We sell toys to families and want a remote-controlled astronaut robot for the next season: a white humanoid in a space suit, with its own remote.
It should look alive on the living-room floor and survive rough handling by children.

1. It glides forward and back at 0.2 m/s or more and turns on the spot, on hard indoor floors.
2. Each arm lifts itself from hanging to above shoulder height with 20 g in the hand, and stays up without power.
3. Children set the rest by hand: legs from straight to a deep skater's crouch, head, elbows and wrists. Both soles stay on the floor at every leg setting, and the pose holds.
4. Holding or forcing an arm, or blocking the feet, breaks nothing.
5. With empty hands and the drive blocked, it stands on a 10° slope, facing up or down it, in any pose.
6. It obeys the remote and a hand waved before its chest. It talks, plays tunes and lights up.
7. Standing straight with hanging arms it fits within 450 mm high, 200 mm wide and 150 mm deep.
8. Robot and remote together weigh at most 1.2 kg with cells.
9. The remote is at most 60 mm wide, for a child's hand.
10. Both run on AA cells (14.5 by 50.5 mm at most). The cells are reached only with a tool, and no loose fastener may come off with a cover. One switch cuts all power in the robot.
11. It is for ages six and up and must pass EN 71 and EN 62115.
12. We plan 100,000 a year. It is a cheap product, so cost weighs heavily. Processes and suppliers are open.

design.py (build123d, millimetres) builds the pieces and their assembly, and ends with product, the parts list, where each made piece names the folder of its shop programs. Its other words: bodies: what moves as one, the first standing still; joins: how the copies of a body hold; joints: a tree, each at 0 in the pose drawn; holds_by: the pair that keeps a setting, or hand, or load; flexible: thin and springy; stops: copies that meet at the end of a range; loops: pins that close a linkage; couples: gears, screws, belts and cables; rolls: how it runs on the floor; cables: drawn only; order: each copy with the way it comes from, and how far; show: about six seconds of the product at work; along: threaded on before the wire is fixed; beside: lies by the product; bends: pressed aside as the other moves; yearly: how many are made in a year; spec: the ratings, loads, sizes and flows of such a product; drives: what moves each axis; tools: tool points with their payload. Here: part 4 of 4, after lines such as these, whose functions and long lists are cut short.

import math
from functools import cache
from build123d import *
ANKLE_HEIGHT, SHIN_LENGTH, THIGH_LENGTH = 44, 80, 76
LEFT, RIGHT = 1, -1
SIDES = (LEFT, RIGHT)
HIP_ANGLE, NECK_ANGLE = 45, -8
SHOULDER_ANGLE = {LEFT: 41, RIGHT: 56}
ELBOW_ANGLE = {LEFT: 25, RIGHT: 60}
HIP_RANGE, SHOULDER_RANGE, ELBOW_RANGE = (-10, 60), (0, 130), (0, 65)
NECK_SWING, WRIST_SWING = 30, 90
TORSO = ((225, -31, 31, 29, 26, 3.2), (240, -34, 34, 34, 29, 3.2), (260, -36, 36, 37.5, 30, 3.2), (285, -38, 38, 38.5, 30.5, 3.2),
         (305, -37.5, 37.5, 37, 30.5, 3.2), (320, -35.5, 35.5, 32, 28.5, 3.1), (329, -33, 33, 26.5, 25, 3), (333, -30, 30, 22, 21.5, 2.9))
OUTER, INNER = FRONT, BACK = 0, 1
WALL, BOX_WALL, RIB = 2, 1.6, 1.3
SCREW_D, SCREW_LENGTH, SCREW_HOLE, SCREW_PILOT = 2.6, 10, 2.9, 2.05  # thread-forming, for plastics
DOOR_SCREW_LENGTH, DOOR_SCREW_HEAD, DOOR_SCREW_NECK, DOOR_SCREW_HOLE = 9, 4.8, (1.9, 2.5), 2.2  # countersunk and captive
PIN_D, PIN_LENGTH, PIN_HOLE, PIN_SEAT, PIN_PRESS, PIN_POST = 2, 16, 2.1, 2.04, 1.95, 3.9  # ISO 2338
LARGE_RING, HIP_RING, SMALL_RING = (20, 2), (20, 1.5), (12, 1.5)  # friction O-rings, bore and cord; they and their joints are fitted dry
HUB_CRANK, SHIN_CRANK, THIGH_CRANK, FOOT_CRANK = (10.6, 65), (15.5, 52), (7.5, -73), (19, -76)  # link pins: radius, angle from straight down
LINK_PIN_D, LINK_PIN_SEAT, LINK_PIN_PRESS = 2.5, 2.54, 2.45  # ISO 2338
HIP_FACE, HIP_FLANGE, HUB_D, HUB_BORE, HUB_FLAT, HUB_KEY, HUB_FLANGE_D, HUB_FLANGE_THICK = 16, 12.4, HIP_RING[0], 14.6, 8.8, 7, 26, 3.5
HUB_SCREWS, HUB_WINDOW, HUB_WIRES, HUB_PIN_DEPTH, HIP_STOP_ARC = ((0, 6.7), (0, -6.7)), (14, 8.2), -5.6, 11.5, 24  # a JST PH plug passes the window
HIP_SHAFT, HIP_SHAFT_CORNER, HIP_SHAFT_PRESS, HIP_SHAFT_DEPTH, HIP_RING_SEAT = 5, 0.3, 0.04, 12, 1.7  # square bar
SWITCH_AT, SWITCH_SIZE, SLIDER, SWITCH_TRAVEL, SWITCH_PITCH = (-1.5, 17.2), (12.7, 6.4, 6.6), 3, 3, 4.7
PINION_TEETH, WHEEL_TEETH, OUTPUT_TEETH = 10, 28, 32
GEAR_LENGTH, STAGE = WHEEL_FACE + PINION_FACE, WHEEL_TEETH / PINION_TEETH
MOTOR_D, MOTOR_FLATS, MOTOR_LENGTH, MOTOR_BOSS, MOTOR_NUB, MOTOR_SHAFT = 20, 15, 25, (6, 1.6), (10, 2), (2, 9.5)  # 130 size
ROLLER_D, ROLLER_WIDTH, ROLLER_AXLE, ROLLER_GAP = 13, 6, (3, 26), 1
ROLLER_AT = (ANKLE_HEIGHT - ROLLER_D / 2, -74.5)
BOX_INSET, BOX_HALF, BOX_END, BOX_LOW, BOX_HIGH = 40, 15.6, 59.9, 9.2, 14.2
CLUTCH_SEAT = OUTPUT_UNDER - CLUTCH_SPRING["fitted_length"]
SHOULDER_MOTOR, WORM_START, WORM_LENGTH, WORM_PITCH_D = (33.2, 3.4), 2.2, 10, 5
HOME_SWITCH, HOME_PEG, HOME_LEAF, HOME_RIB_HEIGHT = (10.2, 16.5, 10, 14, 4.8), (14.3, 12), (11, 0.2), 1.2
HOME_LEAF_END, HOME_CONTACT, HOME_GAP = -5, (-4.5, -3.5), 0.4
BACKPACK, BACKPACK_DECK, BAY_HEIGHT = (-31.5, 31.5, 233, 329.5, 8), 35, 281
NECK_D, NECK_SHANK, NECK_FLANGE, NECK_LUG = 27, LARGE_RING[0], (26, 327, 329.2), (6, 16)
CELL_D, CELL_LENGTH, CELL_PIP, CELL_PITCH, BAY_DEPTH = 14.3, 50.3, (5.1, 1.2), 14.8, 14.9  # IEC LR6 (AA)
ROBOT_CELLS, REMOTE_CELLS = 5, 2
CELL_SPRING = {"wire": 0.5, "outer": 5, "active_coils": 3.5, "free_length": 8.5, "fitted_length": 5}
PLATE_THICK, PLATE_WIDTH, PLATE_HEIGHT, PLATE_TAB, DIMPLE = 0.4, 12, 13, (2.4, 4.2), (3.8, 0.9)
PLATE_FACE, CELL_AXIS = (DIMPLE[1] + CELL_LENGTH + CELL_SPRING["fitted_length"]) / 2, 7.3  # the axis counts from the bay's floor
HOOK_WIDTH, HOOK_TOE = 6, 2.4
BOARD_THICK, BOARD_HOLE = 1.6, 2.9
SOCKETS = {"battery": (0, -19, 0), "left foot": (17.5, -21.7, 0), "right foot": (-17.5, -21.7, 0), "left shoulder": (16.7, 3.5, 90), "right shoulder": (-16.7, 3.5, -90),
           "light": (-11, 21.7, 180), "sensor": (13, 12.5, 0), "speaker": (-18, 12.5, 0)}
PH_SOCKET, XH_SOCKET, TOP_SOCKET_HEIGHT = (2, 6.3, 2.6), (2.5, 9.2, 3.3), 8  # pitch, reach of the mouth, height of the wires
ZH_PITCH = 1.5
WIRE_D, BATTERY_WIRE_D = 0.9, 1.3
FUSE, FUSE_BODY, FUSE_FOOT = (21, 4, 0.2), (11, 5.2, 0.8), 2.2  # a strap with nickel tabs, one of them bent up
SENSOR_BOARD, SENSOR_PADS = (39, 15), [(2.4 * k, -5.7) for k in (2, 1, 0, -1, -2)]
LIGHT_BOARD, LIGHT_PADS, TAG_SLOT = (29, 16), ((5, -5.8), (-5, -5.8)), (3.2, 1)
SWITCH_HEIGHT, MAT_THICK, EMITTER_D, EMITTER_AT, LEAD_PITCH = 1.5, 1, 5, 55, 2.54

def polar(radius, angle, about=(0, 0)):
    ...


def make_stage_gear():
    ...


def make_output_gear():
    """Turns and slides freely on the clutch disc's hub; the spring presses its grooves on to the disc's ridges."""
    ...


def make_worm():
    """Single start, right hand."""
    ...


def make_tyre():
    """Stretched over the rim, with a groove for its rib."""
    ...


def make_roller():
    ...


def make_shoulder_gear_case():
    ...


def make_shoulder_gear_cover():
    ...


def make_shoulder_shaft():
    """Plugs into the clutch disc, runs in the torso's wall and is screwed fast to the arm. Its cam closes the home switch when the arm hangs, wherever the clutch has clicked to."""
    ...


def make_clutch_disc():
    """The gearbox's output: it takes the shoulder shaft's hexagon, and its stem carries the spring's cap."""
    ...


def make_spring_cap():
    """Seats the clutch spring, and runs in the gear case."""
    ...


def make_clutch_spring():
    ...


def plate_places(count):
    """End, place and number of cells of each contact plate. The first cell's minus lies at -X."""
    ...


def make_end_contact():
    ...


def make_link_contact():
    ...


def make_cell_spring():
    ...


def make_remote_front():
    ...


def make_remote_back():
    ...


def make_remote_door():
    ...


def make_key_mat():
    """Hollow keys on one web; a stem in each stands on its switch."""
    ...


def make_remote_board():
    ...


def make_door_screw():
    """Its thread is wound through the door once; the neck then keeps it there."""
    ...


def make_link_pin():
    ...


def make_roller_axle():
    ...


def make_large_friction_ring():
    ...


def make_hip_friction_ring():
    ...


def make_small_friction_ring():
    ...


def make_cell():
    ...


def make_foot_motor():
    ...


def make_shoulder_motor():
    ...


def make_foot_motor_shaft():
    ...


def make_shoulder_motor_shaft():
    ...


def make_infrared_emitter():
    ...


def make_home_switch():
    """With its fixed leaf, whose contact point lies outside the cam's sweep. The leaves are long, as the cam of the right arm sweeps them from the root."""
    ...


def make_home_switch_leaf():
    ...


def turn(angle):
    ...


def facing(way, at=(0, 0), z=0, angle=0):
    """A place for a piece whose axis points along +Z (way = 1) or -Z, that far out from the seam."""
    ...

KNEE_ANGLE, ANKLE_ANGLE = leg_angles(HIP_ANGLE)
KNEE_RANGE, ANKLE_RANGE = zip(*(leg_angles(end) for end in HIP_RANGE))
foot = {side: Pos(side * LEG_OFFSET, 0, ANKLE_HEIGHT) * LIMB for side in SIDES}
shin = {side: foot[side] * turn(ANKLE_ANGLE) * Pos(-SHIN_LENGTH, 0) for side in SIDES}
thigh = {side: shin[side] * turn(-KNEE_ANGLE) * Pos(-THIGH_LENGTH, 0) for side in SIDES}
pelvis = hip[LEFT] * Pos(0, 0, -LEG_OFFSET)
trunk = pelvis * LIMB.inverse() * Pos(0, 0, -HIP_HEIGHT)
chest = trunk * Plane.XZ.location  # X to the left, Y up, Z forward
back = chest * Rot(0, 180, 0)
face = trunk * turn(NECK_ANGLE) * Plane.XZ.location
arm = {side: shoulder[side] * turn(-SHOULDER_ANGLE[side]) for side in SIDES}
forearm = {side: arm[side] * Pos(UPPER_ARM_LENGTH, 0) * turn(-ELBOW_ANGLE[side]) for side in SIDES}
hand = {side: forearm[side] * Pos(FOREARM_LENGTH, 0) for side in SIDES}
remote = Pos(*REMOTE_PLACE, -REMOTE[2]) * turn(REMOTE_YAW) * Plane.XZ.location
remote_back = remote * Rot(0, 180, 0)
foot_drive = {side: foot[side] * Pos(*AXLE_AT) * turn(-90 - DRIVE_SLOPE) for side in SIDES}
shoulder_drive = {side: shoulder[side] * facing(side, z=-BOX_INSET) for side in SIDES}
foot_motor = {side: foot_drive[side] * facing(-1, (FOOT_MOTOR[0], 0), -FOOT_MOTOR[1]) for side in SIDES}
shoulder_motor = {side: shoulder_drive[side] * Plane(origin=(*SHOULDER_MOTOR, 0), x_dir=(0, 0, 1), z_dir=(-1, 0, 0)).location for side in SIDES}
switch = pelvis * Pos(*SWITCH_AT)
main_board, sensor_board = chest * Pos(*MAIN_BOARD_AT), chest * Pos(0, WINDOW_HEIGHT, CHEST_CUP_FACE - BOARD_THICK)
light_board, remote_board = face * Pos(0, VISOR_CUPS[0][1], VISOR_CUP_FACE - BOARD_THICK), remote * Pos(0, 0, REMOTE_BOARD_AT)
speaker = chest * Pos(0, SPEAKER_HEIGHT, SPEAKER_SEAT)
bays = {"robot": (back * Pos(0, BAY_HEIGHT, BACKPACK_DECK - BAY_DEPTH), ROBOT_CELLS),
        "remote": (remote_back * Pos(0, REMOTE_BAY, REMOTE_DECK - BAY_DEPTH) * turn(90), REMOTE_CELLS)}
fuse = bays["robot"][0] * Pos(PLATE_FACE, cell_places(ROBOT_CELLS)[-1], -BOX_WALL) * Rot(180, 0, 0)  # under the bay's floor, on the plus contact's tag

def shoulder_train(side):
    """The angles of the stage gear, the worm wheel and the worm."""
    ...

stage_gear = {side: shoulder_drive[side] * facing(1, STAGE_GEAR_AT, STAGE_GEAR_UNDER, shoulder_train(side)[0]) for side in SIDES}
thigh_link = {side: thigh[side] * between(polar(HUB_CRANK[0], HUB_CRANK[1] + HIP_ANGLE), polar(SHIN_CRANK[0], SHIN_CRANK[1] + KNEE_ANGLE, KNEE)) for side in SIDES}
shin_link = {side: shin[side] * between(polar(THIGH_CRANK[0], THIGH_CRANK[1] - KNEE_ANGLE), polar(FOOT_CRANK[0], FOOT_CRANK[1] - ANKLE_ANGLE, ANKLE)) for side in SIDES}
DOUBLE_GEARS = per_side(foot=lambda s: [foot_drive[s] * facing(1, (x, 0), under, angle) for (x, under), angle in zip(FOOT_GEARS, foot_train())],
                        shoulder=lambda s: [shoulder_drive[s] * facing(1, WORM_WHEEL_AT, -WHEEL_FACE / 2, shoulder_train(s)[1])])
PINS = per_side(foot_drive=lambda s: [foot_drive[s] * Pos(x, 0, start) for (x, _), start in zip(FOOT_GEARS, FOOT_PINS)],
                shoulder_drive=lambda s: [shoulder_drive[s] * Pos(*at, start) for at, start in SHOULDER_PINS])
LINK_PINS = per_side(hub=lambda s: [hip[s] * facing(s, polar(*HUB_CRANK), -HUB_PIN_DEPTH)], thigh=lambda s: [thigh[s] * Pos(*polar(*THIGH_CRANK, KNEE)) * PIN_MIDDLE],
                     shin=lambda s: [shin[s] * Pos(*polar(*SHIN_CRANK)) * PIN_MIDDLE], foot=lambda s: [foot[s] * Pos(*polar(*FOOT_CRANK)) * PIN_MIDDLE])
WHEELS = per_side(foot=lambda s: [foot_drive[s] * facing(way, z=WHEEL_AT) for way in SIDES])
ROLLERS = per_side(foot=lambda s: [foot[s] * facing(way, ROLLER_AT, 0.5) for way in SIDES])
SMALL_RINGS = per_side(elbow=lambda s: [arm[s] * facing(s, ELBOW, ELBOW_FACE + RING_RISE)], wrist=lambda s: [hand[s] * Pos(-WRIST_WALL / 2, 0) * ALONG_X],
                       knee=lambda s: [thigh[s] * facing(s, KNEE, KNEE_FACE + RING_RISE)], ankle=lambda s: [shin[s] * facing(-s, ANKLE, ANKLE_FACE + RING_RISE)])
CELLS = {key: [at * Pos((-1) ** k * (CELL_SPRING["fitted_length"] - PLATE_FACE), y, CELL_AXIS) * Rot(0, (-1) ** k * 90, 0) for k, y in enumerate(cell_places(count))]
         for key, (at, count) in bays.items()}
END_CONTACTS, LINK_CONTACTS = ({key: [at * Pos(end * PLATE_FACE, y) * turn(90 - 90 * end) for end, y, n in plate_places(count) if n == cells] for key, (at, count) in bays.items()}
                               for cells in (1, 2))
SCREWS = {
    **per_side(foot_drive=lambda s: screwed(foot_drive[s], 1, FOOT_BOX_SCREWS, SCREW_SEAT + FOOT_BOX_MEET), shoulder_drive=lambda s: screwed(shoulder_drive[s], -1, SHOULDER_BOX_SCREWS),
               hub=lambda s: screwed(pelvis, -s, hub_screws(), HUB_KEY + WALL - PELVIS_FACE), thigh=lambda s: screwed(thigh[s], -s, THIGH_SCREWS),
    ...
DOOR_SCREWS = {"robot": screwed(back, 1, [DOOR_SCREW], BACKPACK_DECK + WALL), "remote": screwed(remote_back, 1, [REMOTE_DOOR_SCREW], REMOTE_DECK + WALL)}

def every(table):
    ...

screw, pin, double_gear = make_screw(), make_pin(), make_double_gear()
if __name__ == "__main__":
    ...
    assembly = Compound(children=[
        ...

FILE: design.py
        *[place * make_tyre() for place in every(WHEELS)],  # Tyre
        *[place * make_roller() for place in every(ROLLERS)],  # Roller
        *[foot[s] * Pos(*ROLLER_AT, -ROLLER_AXLE[1] / 2) * make_roller_axle() for s in SIDES],  # Roller axle
        *[shoulder_drive[s] * make_shoulder_gear_case() for s in SIDES],  # Shoulder gear case
        *[shoulder_drive[s] * make_shoulder_gear_cover() for s in SIDES],  # Shoulder gear cover
        *[shoulder_motor[s] * facing(1, z=WORM_START, angle=shoulder_train(s)[2]) * make_worm() for s in SIDES],  # Worm
        *[stage_gear[s] * make_stage_gear() for s in SIDES],  # Stage gear
        *[arm[s] * facing(s, z=-BOX_INSET) * make_output_gear() for s in SIDES],  # Output gear
        *[arm[s] * facing(s) * make_shoulder_shaft() for s in SIDES],  # Shoulder shaft
        *[arm[s] * facing(s, z=-BOX_INSET) * make_clutch_disc() for s in SIDES],  # Clutch disc
        *[arm[s] * facing(s, z=CLUTCH_SEAT - BOX_INSET) * make_clutch_spring() for s in SIDES],  # Clutch spring
        *[arm[s] * facing(s, z=CLUTCH_SEAT - BOX_INSET) * make_spring_cap() for s in SIDES],  # Spring cap
        *[shoulder_drive[s] * Pos(0, 0, BOX_HIGH) * make_home_switch() for s in SIDES],  # Home switch
        *[shoulder_drive[s] * Pos(0, 0, BOX_HIGH) * make_home_switch_leaf() for s in SIDES],  # Home switch leaf
        *[foot_motor[s] * make_foot_motor() for s in SIDES],  # Foot motor
        *[foot_motor[s] * make_foot_motor_shaft() for s in SIDES],  # Foot motor shaft
        *[shoulder_motor[s] * make_shoulder_motor() for s in SIDES],  # Shoulder motor
        *[shoulder_motor[s] * make_shoulder_motor_shaft() for s in SIDES],  # Shoulder motor shaft
        *[place * double_gear for place in every(DOUBLE_GEARS)],  # Double gear
        *[place * pin for place in every(PINS)],  # Pin
        *[place * make_link_pin() for place in every(LINK_PINS)],  # Link pin
        *[place * make_small_friction_ring() for place in every(SMALL_RINGS)],  # Small friction ring
        *[thigh[s] * facing(-s, z=HIP_FACE - HIP_RING_SEAT + HIP_RING[1] / 2) * make_hip_friction_ring() for s in SIDES],  # Hip friction ring
        face * Pos(0, (NECK_FLANGE[2] + TORSO[-1][0] - WALL) / 2) * Rot(-90, 0, 0) * make_large_friction_ring(),  # Large friction ring-1
        *[place * make_cell() for place in every(CELLS)],  # Cell
        *[place * Pos(0, 0, -CELL_SPRING["fitted_length"]) * make_cell_spring() for place in every(CELLS)],  # Cell spring
        *[place * make_end_contact() for place in every(END_CONTACTS)],  # End contact
        *[place * make_link_contact() for place in every(LINK_CONTACTS)],  # Link contact
        remote * make_remote_front(),  # Remote front-1
        remote_back * make_remote_back(),  # Remote back-1
        remote_back * make_remote_door(),  # Remote door-1
        remote * make_key_mat(),  # Key mat-1
        remote_board * make_remote_board(),  # Remote board-1
        remote * Pos(0, EMITTER_AT) * Rot(-90, 0, 0) * make_infrared_emitter(),  # Infrared emitter-1
        *[place * make_door_screw() for place in every(DOOR_SCREWS)],  # Door screw
        *[place * screw for place in every(SCREWS)],  # Screw
    ])


# ================================================================ The product

WHITE, BLUE, GREY, DARK, IVORY = "#f4f4f6 plastic", "#3a32c0 plastic", "#939498 plastic", "#0c0f18 plastic", "#ece6d2 plastic"
WORD, NUMBER = {LEFT: "left", RIGHT: "right"}, {LEFT: 1, RIGHT: 2}
LIMBS = ("upper arm", "forearm", "hand", "thigh", "shin", "foot")
X, Y, Z = Vector(1, 0, 0), Vector(0, 1, 0), Vector(0, 0, 1)


def made(material, finish, *names):
    return {name: {"folder": name.lower().replace(" ", "_"), "material": material, "finish": finish} for name in names}


def named(piece, table, key):
    """The copies of a piece that stand under that key of its table."""
    owners = [owner for owner, places in table.items() for _ in places]
    return [f"{piece}-{k + 1}" for k, owner in enumerate(owners) if owner == key]


def screws(*key):
    return named("Screw", SCREWS, key if len(key) > 1 else key[0])


def pins(*key):
    return named("Pin", PINS, key) + named("Link pin", LINK_PINS, key)


def its(piece, side):
    return f"{piece}-{NUMBER[side]}"


def half_of(limb, side, half):
    return f"{WORD[side].title()} {limb} {('outer', 'inner')[half]}-1"


def halves(limb, side):
    return [half_of(limb, side, half) for half in (OUTER, INNER)]


def point(place, *at):
    return [round(v, 3) for v in (place * Pos(*at or (0, 0, 0))).position]


def heading(place, way):
    return [round(v, 5) for v in (place * Pos(way)).position - place.position]


def hinge(name, on, moves, place, way, span=None, now=0, **words):
    limits = {"range": [round(end - now, 1) for end in span]} if span else {}
    return {"name": name, "type": "hinge", "on": on, "moves": moves, "at": point(place), "axis": heading(place, way), **limits, **words}


def put(copies, place=None, way=Z, travel=45):
    return {"put": [copies] if isinstance(copies, str) else copies, **({"from": heading(place, way), "travel": travel} if place else {})}


def put_by(copies, place, *moves):
    """Along several straight moves, given from its place outward."""
    return {"put": [copies], "path": [heading(place, move) for move in moves]}


def group(name, *steps):
    return {"group": name, "steps": list(steps)}


class Side:
    """The bodies, joints and assembly steps of the left or the right arm and leg."""

    def __init__(self, side):
        self.side, self.word, self.out = side, WORD[side], Z * side
        self.foot_gears, (self.worm_wheel,) = (named("Double gear", DOUBLE_GEARS, (key, side)) for key in ("foot", "shoulder"))
        (self.foot_can, self.foot_shaft), (self.arm_can, self.arm_shaft) = (self.own(f"{key} motor", f"{key} motor shaft") for key in ("Foot", "Shoulder"))
        self.wheels, self.tyres, self.rollers = (named(piece, WHEELS, ("foot", side)) for piece in ("Wheel", "Tyre", "Roller"))
        self.elbow_ring, self.wrist_ring, self.knee_ring, self.ankle_ring = (named("Small friction ring", SMALL_RINGS, (key, side))[0] for key in ("elbow", "wrist", "knee", "ankle"))
        self.hip_ring, self.pelvis = its("Hip friction ring", side), f"{self.word.title()} pelvis-1"
        self.trims = {half: its(f"{WORD[way].title()} instep trim", side) for half, way in ((OUTER, side), (INNER, -side))}

    def __call__(self, name):
        return f"{self.word} {name}"

    def own(self, *pieces):
        return [its(piece, self.side) for piece in pieces]

    def bodies(self):
        s = self.side
        return {self(name): copies for name, copies in {
            "foot": [*halves("foot", s), *self.trims.values(), *self.own("Ankle disc", "Foot gear case", "Foot gear cover"), self.foot_can, *pins("foot_drive", s), *pins("foot", s),
                     *screws("foot", s), *screws("foot_drive", s)],
            "wheels": [*self.own("Axle", "Axle gear"), *self.wheels, *self.tyres], "rollers": [*self.own("Roller axle"), *self.rollers],
            **{f"foot gear {k + 1}": [gear] for k, gear in enumerate(self.foot_gears)}, "foot rotor": [self.foot_shaft, *self.own("Motor pinion")],
            "shin": [*halves("shin", s), *self.own("Knee disc"), self.ankle_ring, *pins("shin", s), *screws("shin", s)], "shin link": self.own("Shin link"), "thigh link": self.own("Thigh link"),
            # The output gear turns with the arm until the clutch clicks over
            "upper arm": [*halves("upper arm", s), *self.own("Output gear", "Shoulder shaft", "Clutch disc", "Clutch spring", "Spring cap"), self.elbow_ring,
                          *screws("arm", s), *screws("shaft", s), *screws("clutch", s)],
            "stage gear": self.own("Stage gear"), "worm wheel": [self.worm_wheel], "shoulder rotor": [self.arm_shaft, *self.own("Worm")],
            "forearm": [*halves("forearm", s), *self.own("Elbow disc"), *screws("forearm", s)],
            "hand": [*halves("hand", s), self.wrist_ring, *screws("hand", s)]}.items()}

    def thigh_copies(self):
        s = self.side
        return [*halves("thigh", s), *self.own("Hip disc"), self.hip_ring, self.knee_ring, *pins("thigh", s), *screws("thigh", s)]

    def trunk_copies(self):
        s = self.side
        return [self.pelvis, self.arm_can, *self.own("Hip hub", "Shoulder gear case", "Shoulder gear cover", "Home switch", "Home switch leaf"),
                *pins("hub", s), *pins("shoulder_drive", s), *screws("hub", s), *screws("shoulder_drive", s)]

    def joins(self):
        s = self.side
        pressed = [(*self.own("Motor pinion"), self.foot_shaft), (*self.own("Worm"), self.arm_shaft), self.own("Axle gear", "Axle"), (*pins("hub", s), *self.own("Hip hub")),
                   *((wheel, *self.own("Axle")) for wheel in self.wheels), *zip(self.tyres, self.wheels),
                   *((roller, *self.own("Roller axle")) for roller in self.rollers), ("Hip shaft-1", half_of("thigh", s, OUTER))]
        glued = [*((its(f"{joint} disc", s), half_of(limb, s, OUTER)) for joint, limb in (("Elbow", "forearm"), ("Hip", "thigh"), ("Knee", "shin"), ("Ankle", "foot"))),
                 *((trim, half_of("foot", s, half)) for half, trim in self.trims.items()), self.own("Home switch", "Shoulder gear cover")]
        return [*([*pair, "press"] for pair in pressed), *([*pair, "glue"] for pair in glued), *([*self.own("Ear ring"), f"Helmet {half}-1", "snap"] for half in ("front", "back"))]

    def leg_joints(self):
        """The chain starts at the left sole: it climbs the left leg and goes down the right one."""
        s = self.side
        chain = [("knee", "thighs", self("shin"), shin[s], Z, KNEE_RANGE, KNEE_ANGLE, [self.knee_ring, half_of("shin", s, OUTER)]),
                 ("ankle", self("shin"), self("foot"), foot[s], -Z, ANKLE_RANGE, ANKLE_ANGLE, [self.ankle_ring, half_of("foot", s, INNER)])]
        joints = [hinge(self(name), *(upper, lower)[::-s], place, way * -s, span, now, holds_by=pair, lifted=True) for name, upper, lower, place, way, span, now, pair in chain[::-s]]
        if s == LEFT:
            joints.append(hinge("hips", "thighs", "trunk", pelvis, Z, HIP_RANGE, HIP_ANGLE, holds_by=[self.hip_ring, *self.own("Hip hub")], lifted=True))
        return [*joints, hinge(self("thigh link"), "trunk", self("thigh link"), thigh_link[s], Z), hinge(self("shin link"), "thighs", self("shin link"), shin_link[s], Z),
                hinge(self("wheels"), self("foot"), self("wheels"), foot_drive[s], Z), hinge(self("rollers"), self("foot"), self("rollers"), foot[s] * Pos(*ROLLER_AT), Z),
                *(hinge(self(f"foot gear {k + 1}"), self("foot"), self(f"foot gear {k + 1}"), place, Z) for k, place in enumerate(DOUBLE_GEARS["foot", s])),
                hinge(self("foot rotor"), self("foot"), self("foot rotor"), foot_motor[s], -Z)]

    def arm_joints(self):
        s = self.side
        return [hinge(self("shoulder"), "trunk", self("upper arm"), arm[s], -Z, SHOULDER_RANGE, SHOULDER_ANGLE[s]),
                hinge(self("stage gear"), "trunk", self("stage gear"), stage_gear[s], -self.out),
                hinge(self("worm wheel"), "trunk", self("worm wheel"), DOUBLE_GEARS["shoulder", s][0], -self.out),
                hinge(self("shoulder rotor"), "trunk", self("shoulder rotor"), shoulder_motor[s], self.out),
                hinge(self("elbow"), self("upper arm"), self("forearm"), forearm[s], -Z, ELBOW_RANGE, ELBOW_ANGLE[s], holds_by=[self.elbow_ring, half_of("forearm", s, OUTER)]),
                hinge(self("wrist"), self("forearm"), self("hand"), hand[s], X * s, (-WRIST_SWING, WRIST_SWING), holds_by=[self.wrist_ring, half_of("forearm", s, OUTER)])]

    def stops(self):
        s = self.side
        ends = (("hips", [end - HIP_ANGLE for end in HIP_RANGE], [half_of("thigh", s, INNER), *self.own("Hip hub")]),
                (self("knee"), [round(end - KNEE_ANGLE, 1) for end in KNEE_RANGE], [half_of("shin", s, INNER), half_of("thigh", s, INNER)]),
                (self("ankle"), [round(end - ANKLE_ANGLE, 1) for end in ANKLE_RANGE], [half_of("foot", s, INNER), half_of("shin", s, INNER)]),
                (self("elbow"), [end - ELBOW_ANGLE[s] for end in ELBOW_RANGE], [half_of("forearm", s, INNER), half_of("upper arm", s, INNER)]),
                (self("wrist"), [-WRIST_SWING, WRIST_SWING], [half_of("hand", s, OUTER), half_of("forearm", s, INNER)]))
        return [{"joint": joint, "at": at, "between": pair} for joint, span, pair in ends for at in span]

    def loops(self):
        s = self.side
        return [{"between": [self(bar), self(limb)], "at": point(place, *polar(*crank)), "axis": heading(place, Z)}
                for bar, limb, place, crank in (("thigh link", "shin", shin[s], SHIN_CRANK), ("shin link", "foot", foot[s], FOOT_CRANK))]

    def couples(self):
        legs = [("wheels", *self.own("Axle gear")), *((f"foot gear {k + 1}", gear) for k, gear in enumerate(self.foot_gears)), ("foot rotor", *self.own("Motor pinion"))]
        arms = [("shoulder", *self.own("Output gear")), ("stage gear", *self.own("Stage gear")), ("worm wheel", self.worm_wheel), ("shoulder rotor", *self.own("Worm"))]
        meshes = [*zip(legs, legs[1:], [-STAGE] * 4), *zip(arms, arms[1:], (-OUTPUT_TEETH / PINION_TEETH, -STAGE, WHEEL_TEETH))]
        return [{"follows": self(fast), "drive": self(slow), "ratio": ratio, "between": [pinion, wheel]} for (slow, wheel), (fast, pinion), ratio in meshes]

    def drives(self):
        return [{"joint": self("shoulder"), "by": [self.arm_can, self.arm_shaft], "rated": 0.14, "peak": 0.25, "speed": 210},
                {"joint": self("wheels"), "by": [self.foot_can, self.foot_shaft], "rated": 0.04, "peak": 0.12, "speed": 876}]

    def leg_steps(self):
        s, out, drive = self.side, self.out, foot_drive[self.side]
        inner, outer = ((lambda limb, half=half, way=way: put(half_of(limb, s, half), foot[s], way, 60)) for half, way in ((INNER, -out), (OUTER, out)))
        wheels = [step for wheel, tyre, way in zip(self.wheels, self.tyres, SIDES) for step in (group(wheel, put(wheel), put(tyre, drive, Z * way)), put(f"@{wheel}", drive, Z * way))]
        gearbox = group(self("foot drive"), put(self.own("Foot gear case")), group(self("foot motor"), put([self.foot_can, self.foot_shaft]), put(self.own("Motor pinion"), drive, -Z)),
                        put("@" + self("foot motor"), drive, -Z), group(self("axle"), put(self.own("Axle")), put(self.own("Axle gear"), drive, -Z)), put("@" + self("axle"), drive, -Z),
                        put(pins("foot_drive", s), drive, -Z), *(put(gear, drive, -Z) for gear in self.foot_gears),
                        put(self.own("Foot gear cover"), drive, -Z), put(screws("foot_drive", s), drive, Z), *wheels)
        rollers = group(self("rollers"), put(self.own("Roller axle")), *(put(roller, drive, Z * way) for roller, way in zip(self.rollers, SIDES)))
        return group(self("leg"), put(half_of("thigh", s, INNER)), put(self.own("Hip hub"), foot[s], out), put([*pins("hub", s), *pins("thigh", s)], foot[s], out),
                     put(self.own("Thigh link", "Shin link"), foot[s], out), outer("thigh"), put(screws("thigh", s), foot[s], -out), put(self.knee_ring, foot[s], out),
                     inner("shin"), put(pins("shin", s), foot[s], out), outer("shin"), put(screws("shin", s), foot[s], -out), put(self.ankle_ring, foot[s], -out),
                     inner("foot"), put(pins("foot", s), foot[s], out), gearbox, put("@" + self("foot drive"), foot[s], out, 60), rollers, put("@" + self("rollers"), foot[s], out),
                     outer("foot"), put(screws("foot", s), foot[s], -out),
                     put([*self.own("Hip disc", "Knee disc", "Ankle disc"), self.trims[OUTER]], foot[s], out), put(self.trims[INNER], foot[s], -out),
                     put(self.hip_ring, foot[s], -out), put(self.pelvis, foot[s], -out), put(screws("hub", s), foot[s], -out))

    def arm_steps(self):
        s, out, drive, at = self.side, self.out, shoulder_drive[self.side], arm[self.side]
        motor = group(self("shoulder motor"), put([self.arm_can, self.arm_shaft]), put(self.own("Worm"), shoulder_motor[s]))
        clutch = group(self("clutch"), put(self.own("Clutch disc")), *(put(copy, drive, -Z) for copy in (*self.own("Output gear", "Clutch spring", "Spring cap"), *screws("clutch", s))))
        gearbox = group(self("shoulder drive"), put(self.own("Shoulder gear case")), put(pins("shoulder_drive", s), drive), put(self.worm_wheel, drive), motor,
                        put("@" + self("shoulder motor"), drive), put(self.own("Stage gear"), drive), clutch, put("@" + self("clutch"), drive), put(self.own("Shoulder gear cover"), drive),
                        put(screws("shoulder_drive", s), drive, -Z), put(self.own("Home switch", "Home switch leaf"), drive))
        glove = group(self("hand"), put(half_of("hand", s, OUTER)), put(half_of("hand", s, INNER), at, -out), put(screws("hand", s), at, -out), put(self.wrist_ring, hand[s], -X, 15))
        return group(self("arm"), put(half_of("upper arm", s, INNER)), put(self.own("Shoulder shaft"), at, -out),
                     *(put(copy, at, out) for copy in (*screws("shaft", s), half_of("upper arm", s, OUTER), self.elbow_ring)),
                     put(screws("arm", s), at, -out), put(half_of("forearm", s, INNER), at, -out), glove, put("@" + self("hand"), at, out), put(half_of("forearm", s, OUTER), at, out),
                     put(screws("forearm", s), at, -out), put(self.own("Elbow disc"), at, out), gearbox, put("@" + self("shoulder drive"), at, -out))


def spring_plates(key):
    """Each cell spring of that compartment with the contact plate that it is soldered to."""
    return list(zip(named("Cell spring", CELLS, key), [named("End contact", END_CONTACTS, key)[0], *named("Link contact", LINK_CONTACTS, key)]))


def contact_steps(key):
    at, steps = bays[key][0], []
    for k, (spring, plate) in enumerate(spring_plates(key)):
        steps += [group(plate, put(plate), put(spring, at, X * (-1) ** k, 10)), put(f"@{plate}", at, Z, 25)]
    return [*steps, put(named("End contact", END_CONTACTS, key)[1], at, Z, 25)]


def door_steps(key, door, place):
    return [put(named("Cell", CELLS, key), place, Z, 25), put_by(door, place, -Y * (HOOK_TOE + 0.1), Z * 15), put(named("Door screw", DOOR_SCREWS, key), place)]


ARMS_AND_LEGS = left, right = Side(LEFT), Side(RIGHT)
WINDOWS = ["Chest window-1", "Chest window-2", "Receiver window-1"]
HEAD = ["Helmet front-1", "Helmet back-1", "Visor-1", "Crest-1", "Light board-1", "Ear ring-1", "Ear ring-2", "Large friction ring-1", *screws("helmet"), *screws("visor")]
BATTERY = [copy for piece, table in (("Cell", CELLS), ("Cell spring", CELLS), ("End contact", END_CONTACTS), ("Link contact", LINK_CONTACTS)) for copy in named(piece, table, "robot")]
TRUNK = [*(f"{piece}-1" for piece in ("Torso front", "Torso back", "Chest panel", "Battery door", "Door screw", "Belt", "Collar", "Power switch", "Main board", "Sensor board", "Speaker", "Speaker clamp",
                                      "Light shield", "Fuse")),
         *WINDOWS, *BATTERY, *(copy for key in ("pelvis", "torso", "chest panel", "speaker", "main board") for copy in screws(key)),
         *left.trunk_copies(), *right.trunk_copies()]
MOTOR_NAMES = {key: f"130-size brushed DC motor 7.5 V {kind}, knurled shaft, 100 nF inside" for key, kind in (("Foot", "2.4 W 11000 rpm"), ("Shoulder", "2 W 9000 rpm"))}
SWITCH_NAME, LEAF_NAME = "slide switch SS12D10 30 V 3 A", f"leaf switch 12 V 0.1 A, contact gap {HOME_GAP}"


# ---------------------------------------------------------------- Wiring: each core is a list of (body, frame, x, y, z)

def wire(colour, *stations, d=WIRE_D):
    points = [(frame * Pos(*at)).position for _, frame, *at in stations]
    legs = [(b - a).normalized() for a, b in zip(points, points[1:])]
    ways = [legs[0], *((a + b).normalized() for a, b in zip(legs, legs[1:])), legs[-1]]
    return {"d": d, "finish": f"{colour} rubber",
            "through": [[station[0], [round(v, 2) for v in at], [round(v, 3) for v in way]] for station, at, way in zip(stations, points, ways)]}


def on(link, frame, *points):
    return [(link, frame, *at) for at in points]


def from_socket(name, pin, count=2, kind=PH_SOCKET):
    """From a pin of that socket on the main board out through its mouth."""
    (x, y, angle), (pitch, reach, high) = SOCKETS[name], kind
    across = (pin - (count + 1) / 2) * pitch
    return on("trunk", main_board * Pos(x, y, BOARD_THICK + high) * turn(angle), (across, 0, 0), (across, -reach - 1, 0))


def service_loop(name, pin, count, rise, pitch=PH_SOCKET[0]):
    """Up out of a top-entry socket, down over the board, and back up at that x. The chest can lie beside the robot while it is plugged in."""
    (x, y, _), k = SOCKETS[name], pin - (count + 1) / 2
    down, up, lane = x + k * pitch, x, k * (WIRE_D + 0.1)
    return on("trunk", main_board * Pos(0, 0, BOARD_THICK), (down, y, 2), (down, y, TOP_SOCKET_HEIGHT - 0.5), (down, y - 3, TOP_SOCKET_HEIGHT + 2.3), (up + lane, y - 16, 10.5),
              (up + lane, -15, 10), ((up + rise) / 2, -21 + lane * math.copysign(1, rise - up), 9), (rise - lane, -15, 9), (rise - lane, 4, 6), (rise - lane, 16, 4.6), (rise - lane, 27, 4.6))


def foot_core(side, pin):
    """Down the pelvis, through the hip hub beside the shaft, and behind the knee's and the ankle's journal, with bows of slack in thigh and shin."""
    s, c = side.side, (pin - 1.5) * (WIRE_D + 0.04)
    hub = polar(c, HUB_CRANK[1] + 90, polar(HUB_WIRES, HUB_CRANK[1]))
    tag = ([(37.6, -14.7, 16.8), (38, -13.3, 20.2), (38, -10.6, 21.35), (38, -7.8, 21.25)] if pin == 1 else
           [(36.3, -14.5, 17), (35.4, -13, 20.1), (34, -10.2, 21.3), (32, -5, 21.25), (32, 2, 21.25), (34.5, 6, 21.25), (37.8, 7, 21.25)])
    return [*from_socket(side("foot"), pin), *on("trunk", chest, (s * 15.5 + c, 231.8, 19.5), (s * 8 + c, 231.5, 12), (s * 5 + c, 226, 7)),
            *on("trunk", pelvis, (-12, c - 6, s * 4), (hub[0] - 2.2, hub[1], s * 4.8), (*hub, s * 8.5), (*hub, s * 17), (*hub, s * 26)),
            *on("thighs", thigh[s], (5, c - 5, -s * 5.8), (13, 1 + c, -s * 5), (24, 12 + c, -s * 7), (37, 1 + c, -s * 7), (50, 10 + c, -s * 7), (64, 4.5, c), (THIGH_LENGTH, 6.2, c)),
            *on(side("shin"), shin[s], (7.5, 3, c), (20, 2, c), (40, 15, c), (60, 5, c), (SHIN_LENGTH - 2, 6.8, c)),
            *on(side("foot"), foot[s], (6.5, 3.5, 2 + c), (8.5, -5, 6 + c), (10 + c, -12 + c, 11)), *on(side("foot"), foot_drive[s], *tag)]


def shoulder_core(side, core):
    """Cores 1 and 2 feed the motor, 3 and 4 read the home switch, on the same pins of both sockets. On the right the motor's pair crosses over the switch's."""
    s, c, drive = side.side, (0.5 if core % 2 else -0.5), shoulder_drive[side.side]
    start = from_socket(side("shoulder"), core, 4)
    if core > 2:
        out = [(27.5, 269.5 - 2 * c, 20.3), (30.3, 270 - 2 * c, 14)] if s == LEFT else [(-26.6, 265.8 + 2 * c, 20.4), (-29.6, 268 + 2 * c, 14)]
        return [*start, *on("trunk", chest, *out, (s * (31.5 - 0.4 * c), 270.7 - s * c, 6)),
                *on("trunk", drive, (30, c - s * 0.8, 16.6), (23.2, c + 0.5, 16.6), (20.3 - c, 6, 16.6), (19 - 1.3 * c, 9.3 - c, 16.6), (HOME_SWITCH[1], 11.5 - 2 * c, 16.6))]
    tag, end = SHOULDER_MOTOR[1] - s * 14 * c, SHOULDER_MOTOR[0] + MOTOR_LENGTH + 2.4
    out = [(27.2 - c, 263.3 - 1.6 * c, 20)] if s == LEFT else [(-28.2 - c, 267.3 + 0.8 * c, 23), (-28.6 - c, 262.5 - 0.6 * c, 21)]
    return [*start, *on("trunk", chest, *out, (s * (24.8 - c), 259 - c, 17.1), (s * (21.6 - c), 254, 16.9), (s * (21 - c), 247.5, 16.9), (s * (20.4 - c), 242.2, 15.2)),
            *on("trunk", drive, (end + 0.9, (tag - s * 15) / 2, c / 2), (end + 0.4, tag, 0))]


def battery_cores():
    end, y, _ = plate_places(ROBOT_CELLS)[0]
    minus = -end * (PLATE_FACE + PLATE_THICK / 2), BAY_HEIGHT + y - 1.2, BAY_DEPTH + PLATE_TAB[1] - BACKPACK_DECK - 1.2
    tag_tip = SWITCH_AT[1] - SWITCH_SIZE[1] / 2 - 3
    to_switch = lambda x, z: on("trunk", pelvis, (-25, 4, z), (-14.5, 4.6, z), (SWITCH_AT[0] + x - 2.6, tag_tip - 3.6, z / 2), (SWITCH_AT[0] + x, tag_tip, 0))
    cores = [("black", *from_socket("battery", 2, kind=XH_SOCKET), *on("trunk", chest, (2, 231.8, 19), (5, 233.5, 9), (12, 237, -6), (21, 241, -15.5), (26, 246, -16.9), minus)),
             ("red", *from_socket("battery", 1, kind=XH_SOCKET), *on("trunk", chest, (-1.2, 231.8, 19), (-1.2, 231.6, 9), (-1.2, 229, -0.5)), *to_switch(0, -1.2)),
             ("red", *on("trunk", fuse, (2 - FUSE[0], 0, 0.8)), *on("trunk", chest, (-4, 309, -17), (-0.5, 303, -15), (0, 294, -10), (1.5, 286, -3), (4.9, 278, -1), (6, 265, -1), (6, 251, -1), (2.5, 237, -3)),
              *to_switch(-SWITCH_PITCH, 1.2))]
    return [wire(*core, d=BATTERY_WIRE_D) for core in cores]


def small_cores():
    count = len(SENSOR_PADS)
    sensor = [wire(colour, *service_loop("sensor", k + 1, count, 0.5), *on("trunk", sensor_board, (x, y - 9.5, 0.5), (x, y - 5.5, -2.6), (x, y - 2.2, -2), (x, y, 0)))
              for k, (colour, (x, y)) in enumerate(zip(("yellow", "white", "red", "black", "green"), SENSOR_PADS))]
    sound = [wire(colour, *service_loop("speaker", pin, 2, -5.5, ZH_PITCH), *on("trunk", speaker, (2 * pin - 8, 9.5, -7.5), (5 * pin - 11, 10.5, -2.3))) for pin, colour in ((1, "red"), (2, "black"))]
    lamps = [wire(colour, *from_socket("light", pin, 3), *on("trunk", chest, (2 * c - 11, 297.5, 20.3), (c - 11, 304, 17.2), (c - 10, 316, 17), (c - 5, 322.5, 11.5), (c - 1, 325, 4)),
                  *on("head", face, (c, 333, 0.5), (c, 346, 1)), *on("head", light_board, (0.7 * x, y - 5, -9), (x, y - 0.5, -4), (x, y, 0)))
             for pin, colour, c, (x, y) in zip((1, 3), ("red", "blue"), (0.5, -0.5), LIGHT_PADS)]
    return [*sensor, *sound, *lamps]


product = {
    "name": "Remote-controlled astronaut robot toy",
    "yearly": 100000,
    "pieces": {
        **made("ABS", WHITE, "Torso front", "Torso back", "Chest panel", "Battery door", "Left pelvis", "Right pelvis", "Helmet front", "Helmet back", "Speaker clamp", "Remote front",
               "Remote back", "Remote door", *(half_of(limb, side, half)[:-2] for limb in LIMBS for side in SIDES for half in (OUTER, INNER))),
        **made("ABS", BLUE, "Belt", "Collar", "Crest", "Ear ring", "Elbow disc", "Hip disc", "Left instep trim", "Right instep trim"),
        **made("ABS", GREY, "Knee disc", "Ankle disc", "Foot gear case", "Foot gear cover", "Shoulder gear case", "Shoulder gear cover"),
        **made("PC", DARK, "Visor", "Chest window", "Receiver window"), **made("ABS", DARK, "Light shield"),
        **made("acetal (POM)", IVORY, "Hip hub", "Motor pinion", "Double gear", "Axle gear", "Stage gear", "Output gear", "Shoulder shaft", "Spring cap", "Wheel", "Roller"),
        **made("steel DC01", "zinc steel", "Thigh link", "Shin link"), **made("mild steel S235", "zinc steel", "Hip shaft"),
        **made("PA6", IVORY, "Worm", "Clutch disc"), **made("TPE", "#77787c rubber", "Tyre"), **made("silicone", "#22a8dc rubber", "Key mat"),
        **made("cold-heading steel C10C", "nickel", "Axle"), **made("spring steel", "nickel", "Clutch spring", "Cell spring"),
        **made("steel DC01", "nickel", "End contact", "Link contact"), **made("FR4", "green", "Main board", "Sensor board", "Light board", "Remote board"),
        "Screw": {"bought": f"TAPPING {SCREW_D}x{SCREW_LENGTH}"}, "Pin": {"bought": f"ISO2338 {PIN_D}x{PIN_LENGTH}"}, "Roller axle": {"bought": "ISO2338 {}x{}".format(*ROLLER_AXLE)},
        "Link pin": {"bought": f"ISO2338 {LINK_PIN_D}x{PIN_LENGTH}"}, "Hip friction ring": {"bought": "ORING {}x{}".format(*HIP_RING)},
        "Fuse": {"bought": "resettable strap fuse 15 V, holds 1.2 A, trips at 2.7 A", "material": "steel", "finish": "nickel", "grams": 0.3},
        "Door screw": {"bought": f"captive countersunk thread-forming screw {SCREW_D}x{DOOR_SCREW_LENGTH}", "material": "steel", "finish": "zinc steel",
                       "threads": [{"male": True, "d": SCREW_D, "pitch": -1.17, "from": [0, 0, -DOOR_SCREW_NECK[1]], "to": [0, 0, -DOOR_SCREW_LENGTH]}]},
        "Large friction ring": {"bought": "ORING {}x{}".format(*LARGE_RING)}, "Small friction ring": {"bought": "ORING {}x{}".format(*SMALL_RING)}, "Cell": {"bought": "CELL AA", "grams": 23},
        **{f"{key} motor": {"bought": name, "material": "steel", "finish": "zinc steel", "grams": 16} for key, name in MOTOR_NAMES.items()},
        **{f"{key} motor shaft": {"bought": name, "material": "steel", "finish": "steel", "grams": 0.9} for key, name in MOTOR_NAMES.items()},
        "Speaker": {"bought": "speaker 29 mm 8 ohm 0.5 W", "material": "steel", "finish": "black plastic", "grams": 6},
        "Power switch": {"bought": SWITCH_NAME, "material": "steel", "finish": "zinc steel", "grams": 1},
        "Power slider": {"bought": SWITCH_NAME, "material": "PA6", "finish": "black plastic", "grams": 0.1},
        "Home switch": {"bought": LEAF_NAME, "material": "PA6", "finish": "black plastic", "grams": 0.3},
        "Home switch leaf": {"bought": LEAF_NAME, "material": "phosphor bronze", "finish": "brass", "grams": 0.06, "flexible": True},
        "Infrared emitter": {"bought": "infrared LED 5 mm 940 nm 100 mA", "material": "acrylic", "finish": "clear", "grams": 0.3}},
    "bodies": {**left.bodies(), "thighs": [*left.thigh_copies(), *right.thigh_copies(), "Hip shaft-1"], "trunk": TRUNK, "head": HEAD, "slider": ["Power slider-1"], **right.bodies()},
    "joins": [*left.joins(), *right.joins(), ["Crest-1", "Helmet front-1", "glue"], *([window, "Chest panel-1", "glue"] for window in WINDOWS), *([*pair, "solder"] for key in bays for pair in spring_plates(key)),
              *([plate, shell, "press"] for key, shell in (("robot", "Torso back-1"), ("remote", "Remote back-1"))
                for plate in (*named("End contact", END_CONTACTS, key), *named("Link contact", LINK_CONTACTS, key))),
              *([copy, "Remote board-1", "solder"] for copy in ("Infrared emitter-1", *named("End contact", END_CONTACTS, "remote"))),
              ["Fuse-1", named("End contact", END_CONTACTS, "robot")[1], "solder"]],
    "joints": [*left.leg_joints(), *right.leg_joints(), *left.arm_joints(), *right.arm_joints(),
               hinge("neck", "trunk", "head", face * Pos(0, TORSO[-1][0]), Y, (-NECK_SWING, NECK_SWING), NECK_ANGLE, holds_by=["Large friction ring-1", "Torso front-1"]),
               {"name": "power", "type": "slide", "on": "trunk", "moves": "slider", "at": point(switch), "axis": heading(switch, X), "range": [0, SWITCH_TRAVEL],
                "holds_by": ["Power slider-1", "Power switch-1"]}],
    "stops": [*left.stops(), *right.stops(), *({"joint": "neck", "at": way * NECK_SWING - NECK_ANGLE, "between": ["Helmet front-1", "Torso front-1"]} for way in SIDES),
              *({"joint": "power", "at": at, "between": ["Power slider-1", "Power switch-1"]} for at in (0, SWITCH_TRAVEL))],
    "loops": [*left.loops(), *right.loops()],

    "couples": [*left.couples(), *right.couples()],
    "bends": [side.own("Home switch leaf", "Shoulder shaft") for side in ARMS_AND_LEGS],
    "drives": [*left.drives(), *right.drives()],
    "rolls": {"along": [0, -1, 0], "wheels": [[side(joint), *copies] for side in ARMS_AND_LEGS for joint, copies in (("wheels", side.tyres), ("rollers", side.rollers))]},
    "tools": [{"on": half_of("hand", side, OUTER), "at": point(hand[side], 30, 0, -side * 4), "payload_kg": 0.02} for side in SIDES],
    "beside": ["Remote back-1", "Remote front-1"],
    # Supply: five AA cells give 7.5 V and up to 3.3 A, for 0.5 s at most. A resettable fuse on the plus contact guards the whole harness, which runs in AWG 22 through the slide switch to J1 (JST XH, 3 A).
    # On the main board a reverse diode feeds the motor rail, and a regulator gives 3.3 V, 0.3 A for the controller, the sound memory, the amplifier and the sensor board.
    # The switch cuts everything; there are no brakes, encoders or fans.
    # Foot and shoulder motor of one side: 0.4 A and 0.3 A running, on one DRV8848, by sockets J2, J3 and by pins 1 and 2 of J4, J5. The bridges hold a foot motor to 0.75 A
    # and a shoulder motor to 0.74 A (3.0 A for all four), and the controller reads each current and switches off a motor that stays at its limit for 0.5 s.
    # The controller throttles the foot motors to 9,000 rpm, ramps the wheels up and down over 0.3 s, and times each arm from its home switch. On long drives it moves the arms for at most a tenth of the time, to spare the fuse. An arm that is held or forced clicks over its clutch at about 0.23 N m.
    # Home switches: pins 3 and 4 of J4, J5, to inputs with pull-ups. Sensor board: five cores from J6. Speaker: J7 (JST ZH). Light board: the outer two of J8's three pins, switched by Q1, through the neck.
    # The remote has two AA cells (3 V, 0.1 A) on contacts that are soldered into its board, behind a transistor that blocks reversed cells.
    "cables": [*(wire(colour, *foot_core(side, pin)) for side in ARMS_AND_LEGS for pin, colour in ((1, "red"), (2, "black"))),
               *(wire(colour, *shoulder_core(side, k + 1)) for side in ARMS_AND_LEGS for k, colour in enumerate(("red", "black", "white", "yellow"))),
               *battery_cores(), *small_cores()],
    "order": [
        put("Torso back-1"), *contact_steps("robot"), put("Fuse-1", chest, Z, 60),
        group("legs", left.leg_steps(), put("@left leg"), put("Hip shaft-1", pelvis, -Z, 60), put(["Power switch-1", "Power slider-1"], pelvis, -Z), right.leg_steps(), put("@right leg", pelvis, -Z, 80),
              put(screws("pelvis"), pelvis, -Z, 70), put("Belt-1", trunk, Z, 20)), put("@legs", chest, Z, 120),
        left.arm_steps(), put("@left arm", chest, Z, 60), right.arm_steps(), put("@right arm", chest, Z, 60),
        group("head", put("Helmet front-1"), put("Visor-1", face), put("Light board-1", face, -Z), put(screws("visor"), face, -Z), put("Helmet back-1", face, -Z), put(screws("helmet"), face, -Z),
              put("Crest-1", face, Y), put("Ear ring-1", face, X), put("Ear ring-2", face, -X), put("Large friction ring-1", face, -Y, 15), put("Collar-1", chest, -Z)), put("@head", chest, Z, 70),
        put("Main board-1", chest), put(screws("main board"), chest),
        group("chest", put("Torso front-1"), group("panel", put("Chest panel-1"), put(WINDOWS, chest, -Z, 20)), put("@panel", chest),
              *(put(copies, chest, -Z) for copies in ("Light shield-1", "Sensor board-1", screws("chest panel"), "Speaker-1", "Speaker clamp-1", screws("speaker")))),
        put_by("@chest", chest, Z * 24, Z * 36 + X * 4, Z * 95), put(screws("torso"), back), *door_steps("robot", "Battery door-1", back),
        group("remote", put("Remote back-1"), *contact_steps("remote"), group("remote board", put("Remote board-1"), put("Infrared emitter-1", remote, Z, 10)), put("@remote board", remote),
              put(screws("remote board"), remote), group("keys", put("Remote front-1"), put("Key mat-1", remote, -Z)), put("@keys", remote), put(screws("remote"), remote_back),
              *door_steps("remote", "Remote door-1", remote_back)), put("@remote", remote, Y, 130)],
    "show": [{"light": True, "seconds": 0.4},
             {"move": {"hips": -HIP_ANGLE, "left shoulder": -35, "right shoulder": -45, "right elbow": -55, "neck": -NECK_ANGLE}, "seconds": 1.3},
             {"move": {"roll": 200, "left shoulder": 70, "right shoulder": 20}, "seconds": 1.3},
             {"move": {"left shoulder": -20, "right shoulder": 60, "left elbow": 35, "right elbow": -20, "neck": 30, "left wrist": 60, "right wrist": 60}, "seconds": 1.3},
             {"move": {"roll": 0, **{side(joint): 0 for side in ARMS_AND_LEGS for joint in ("shoulder", "elbow", "wrist")}, "hips": 0, "neck": 0}, "seconds": 1.7}],
    "spec": {"grams": 935 + 100, "volts": 7.5},  # estimates of the robot and the remote, with their cells
}
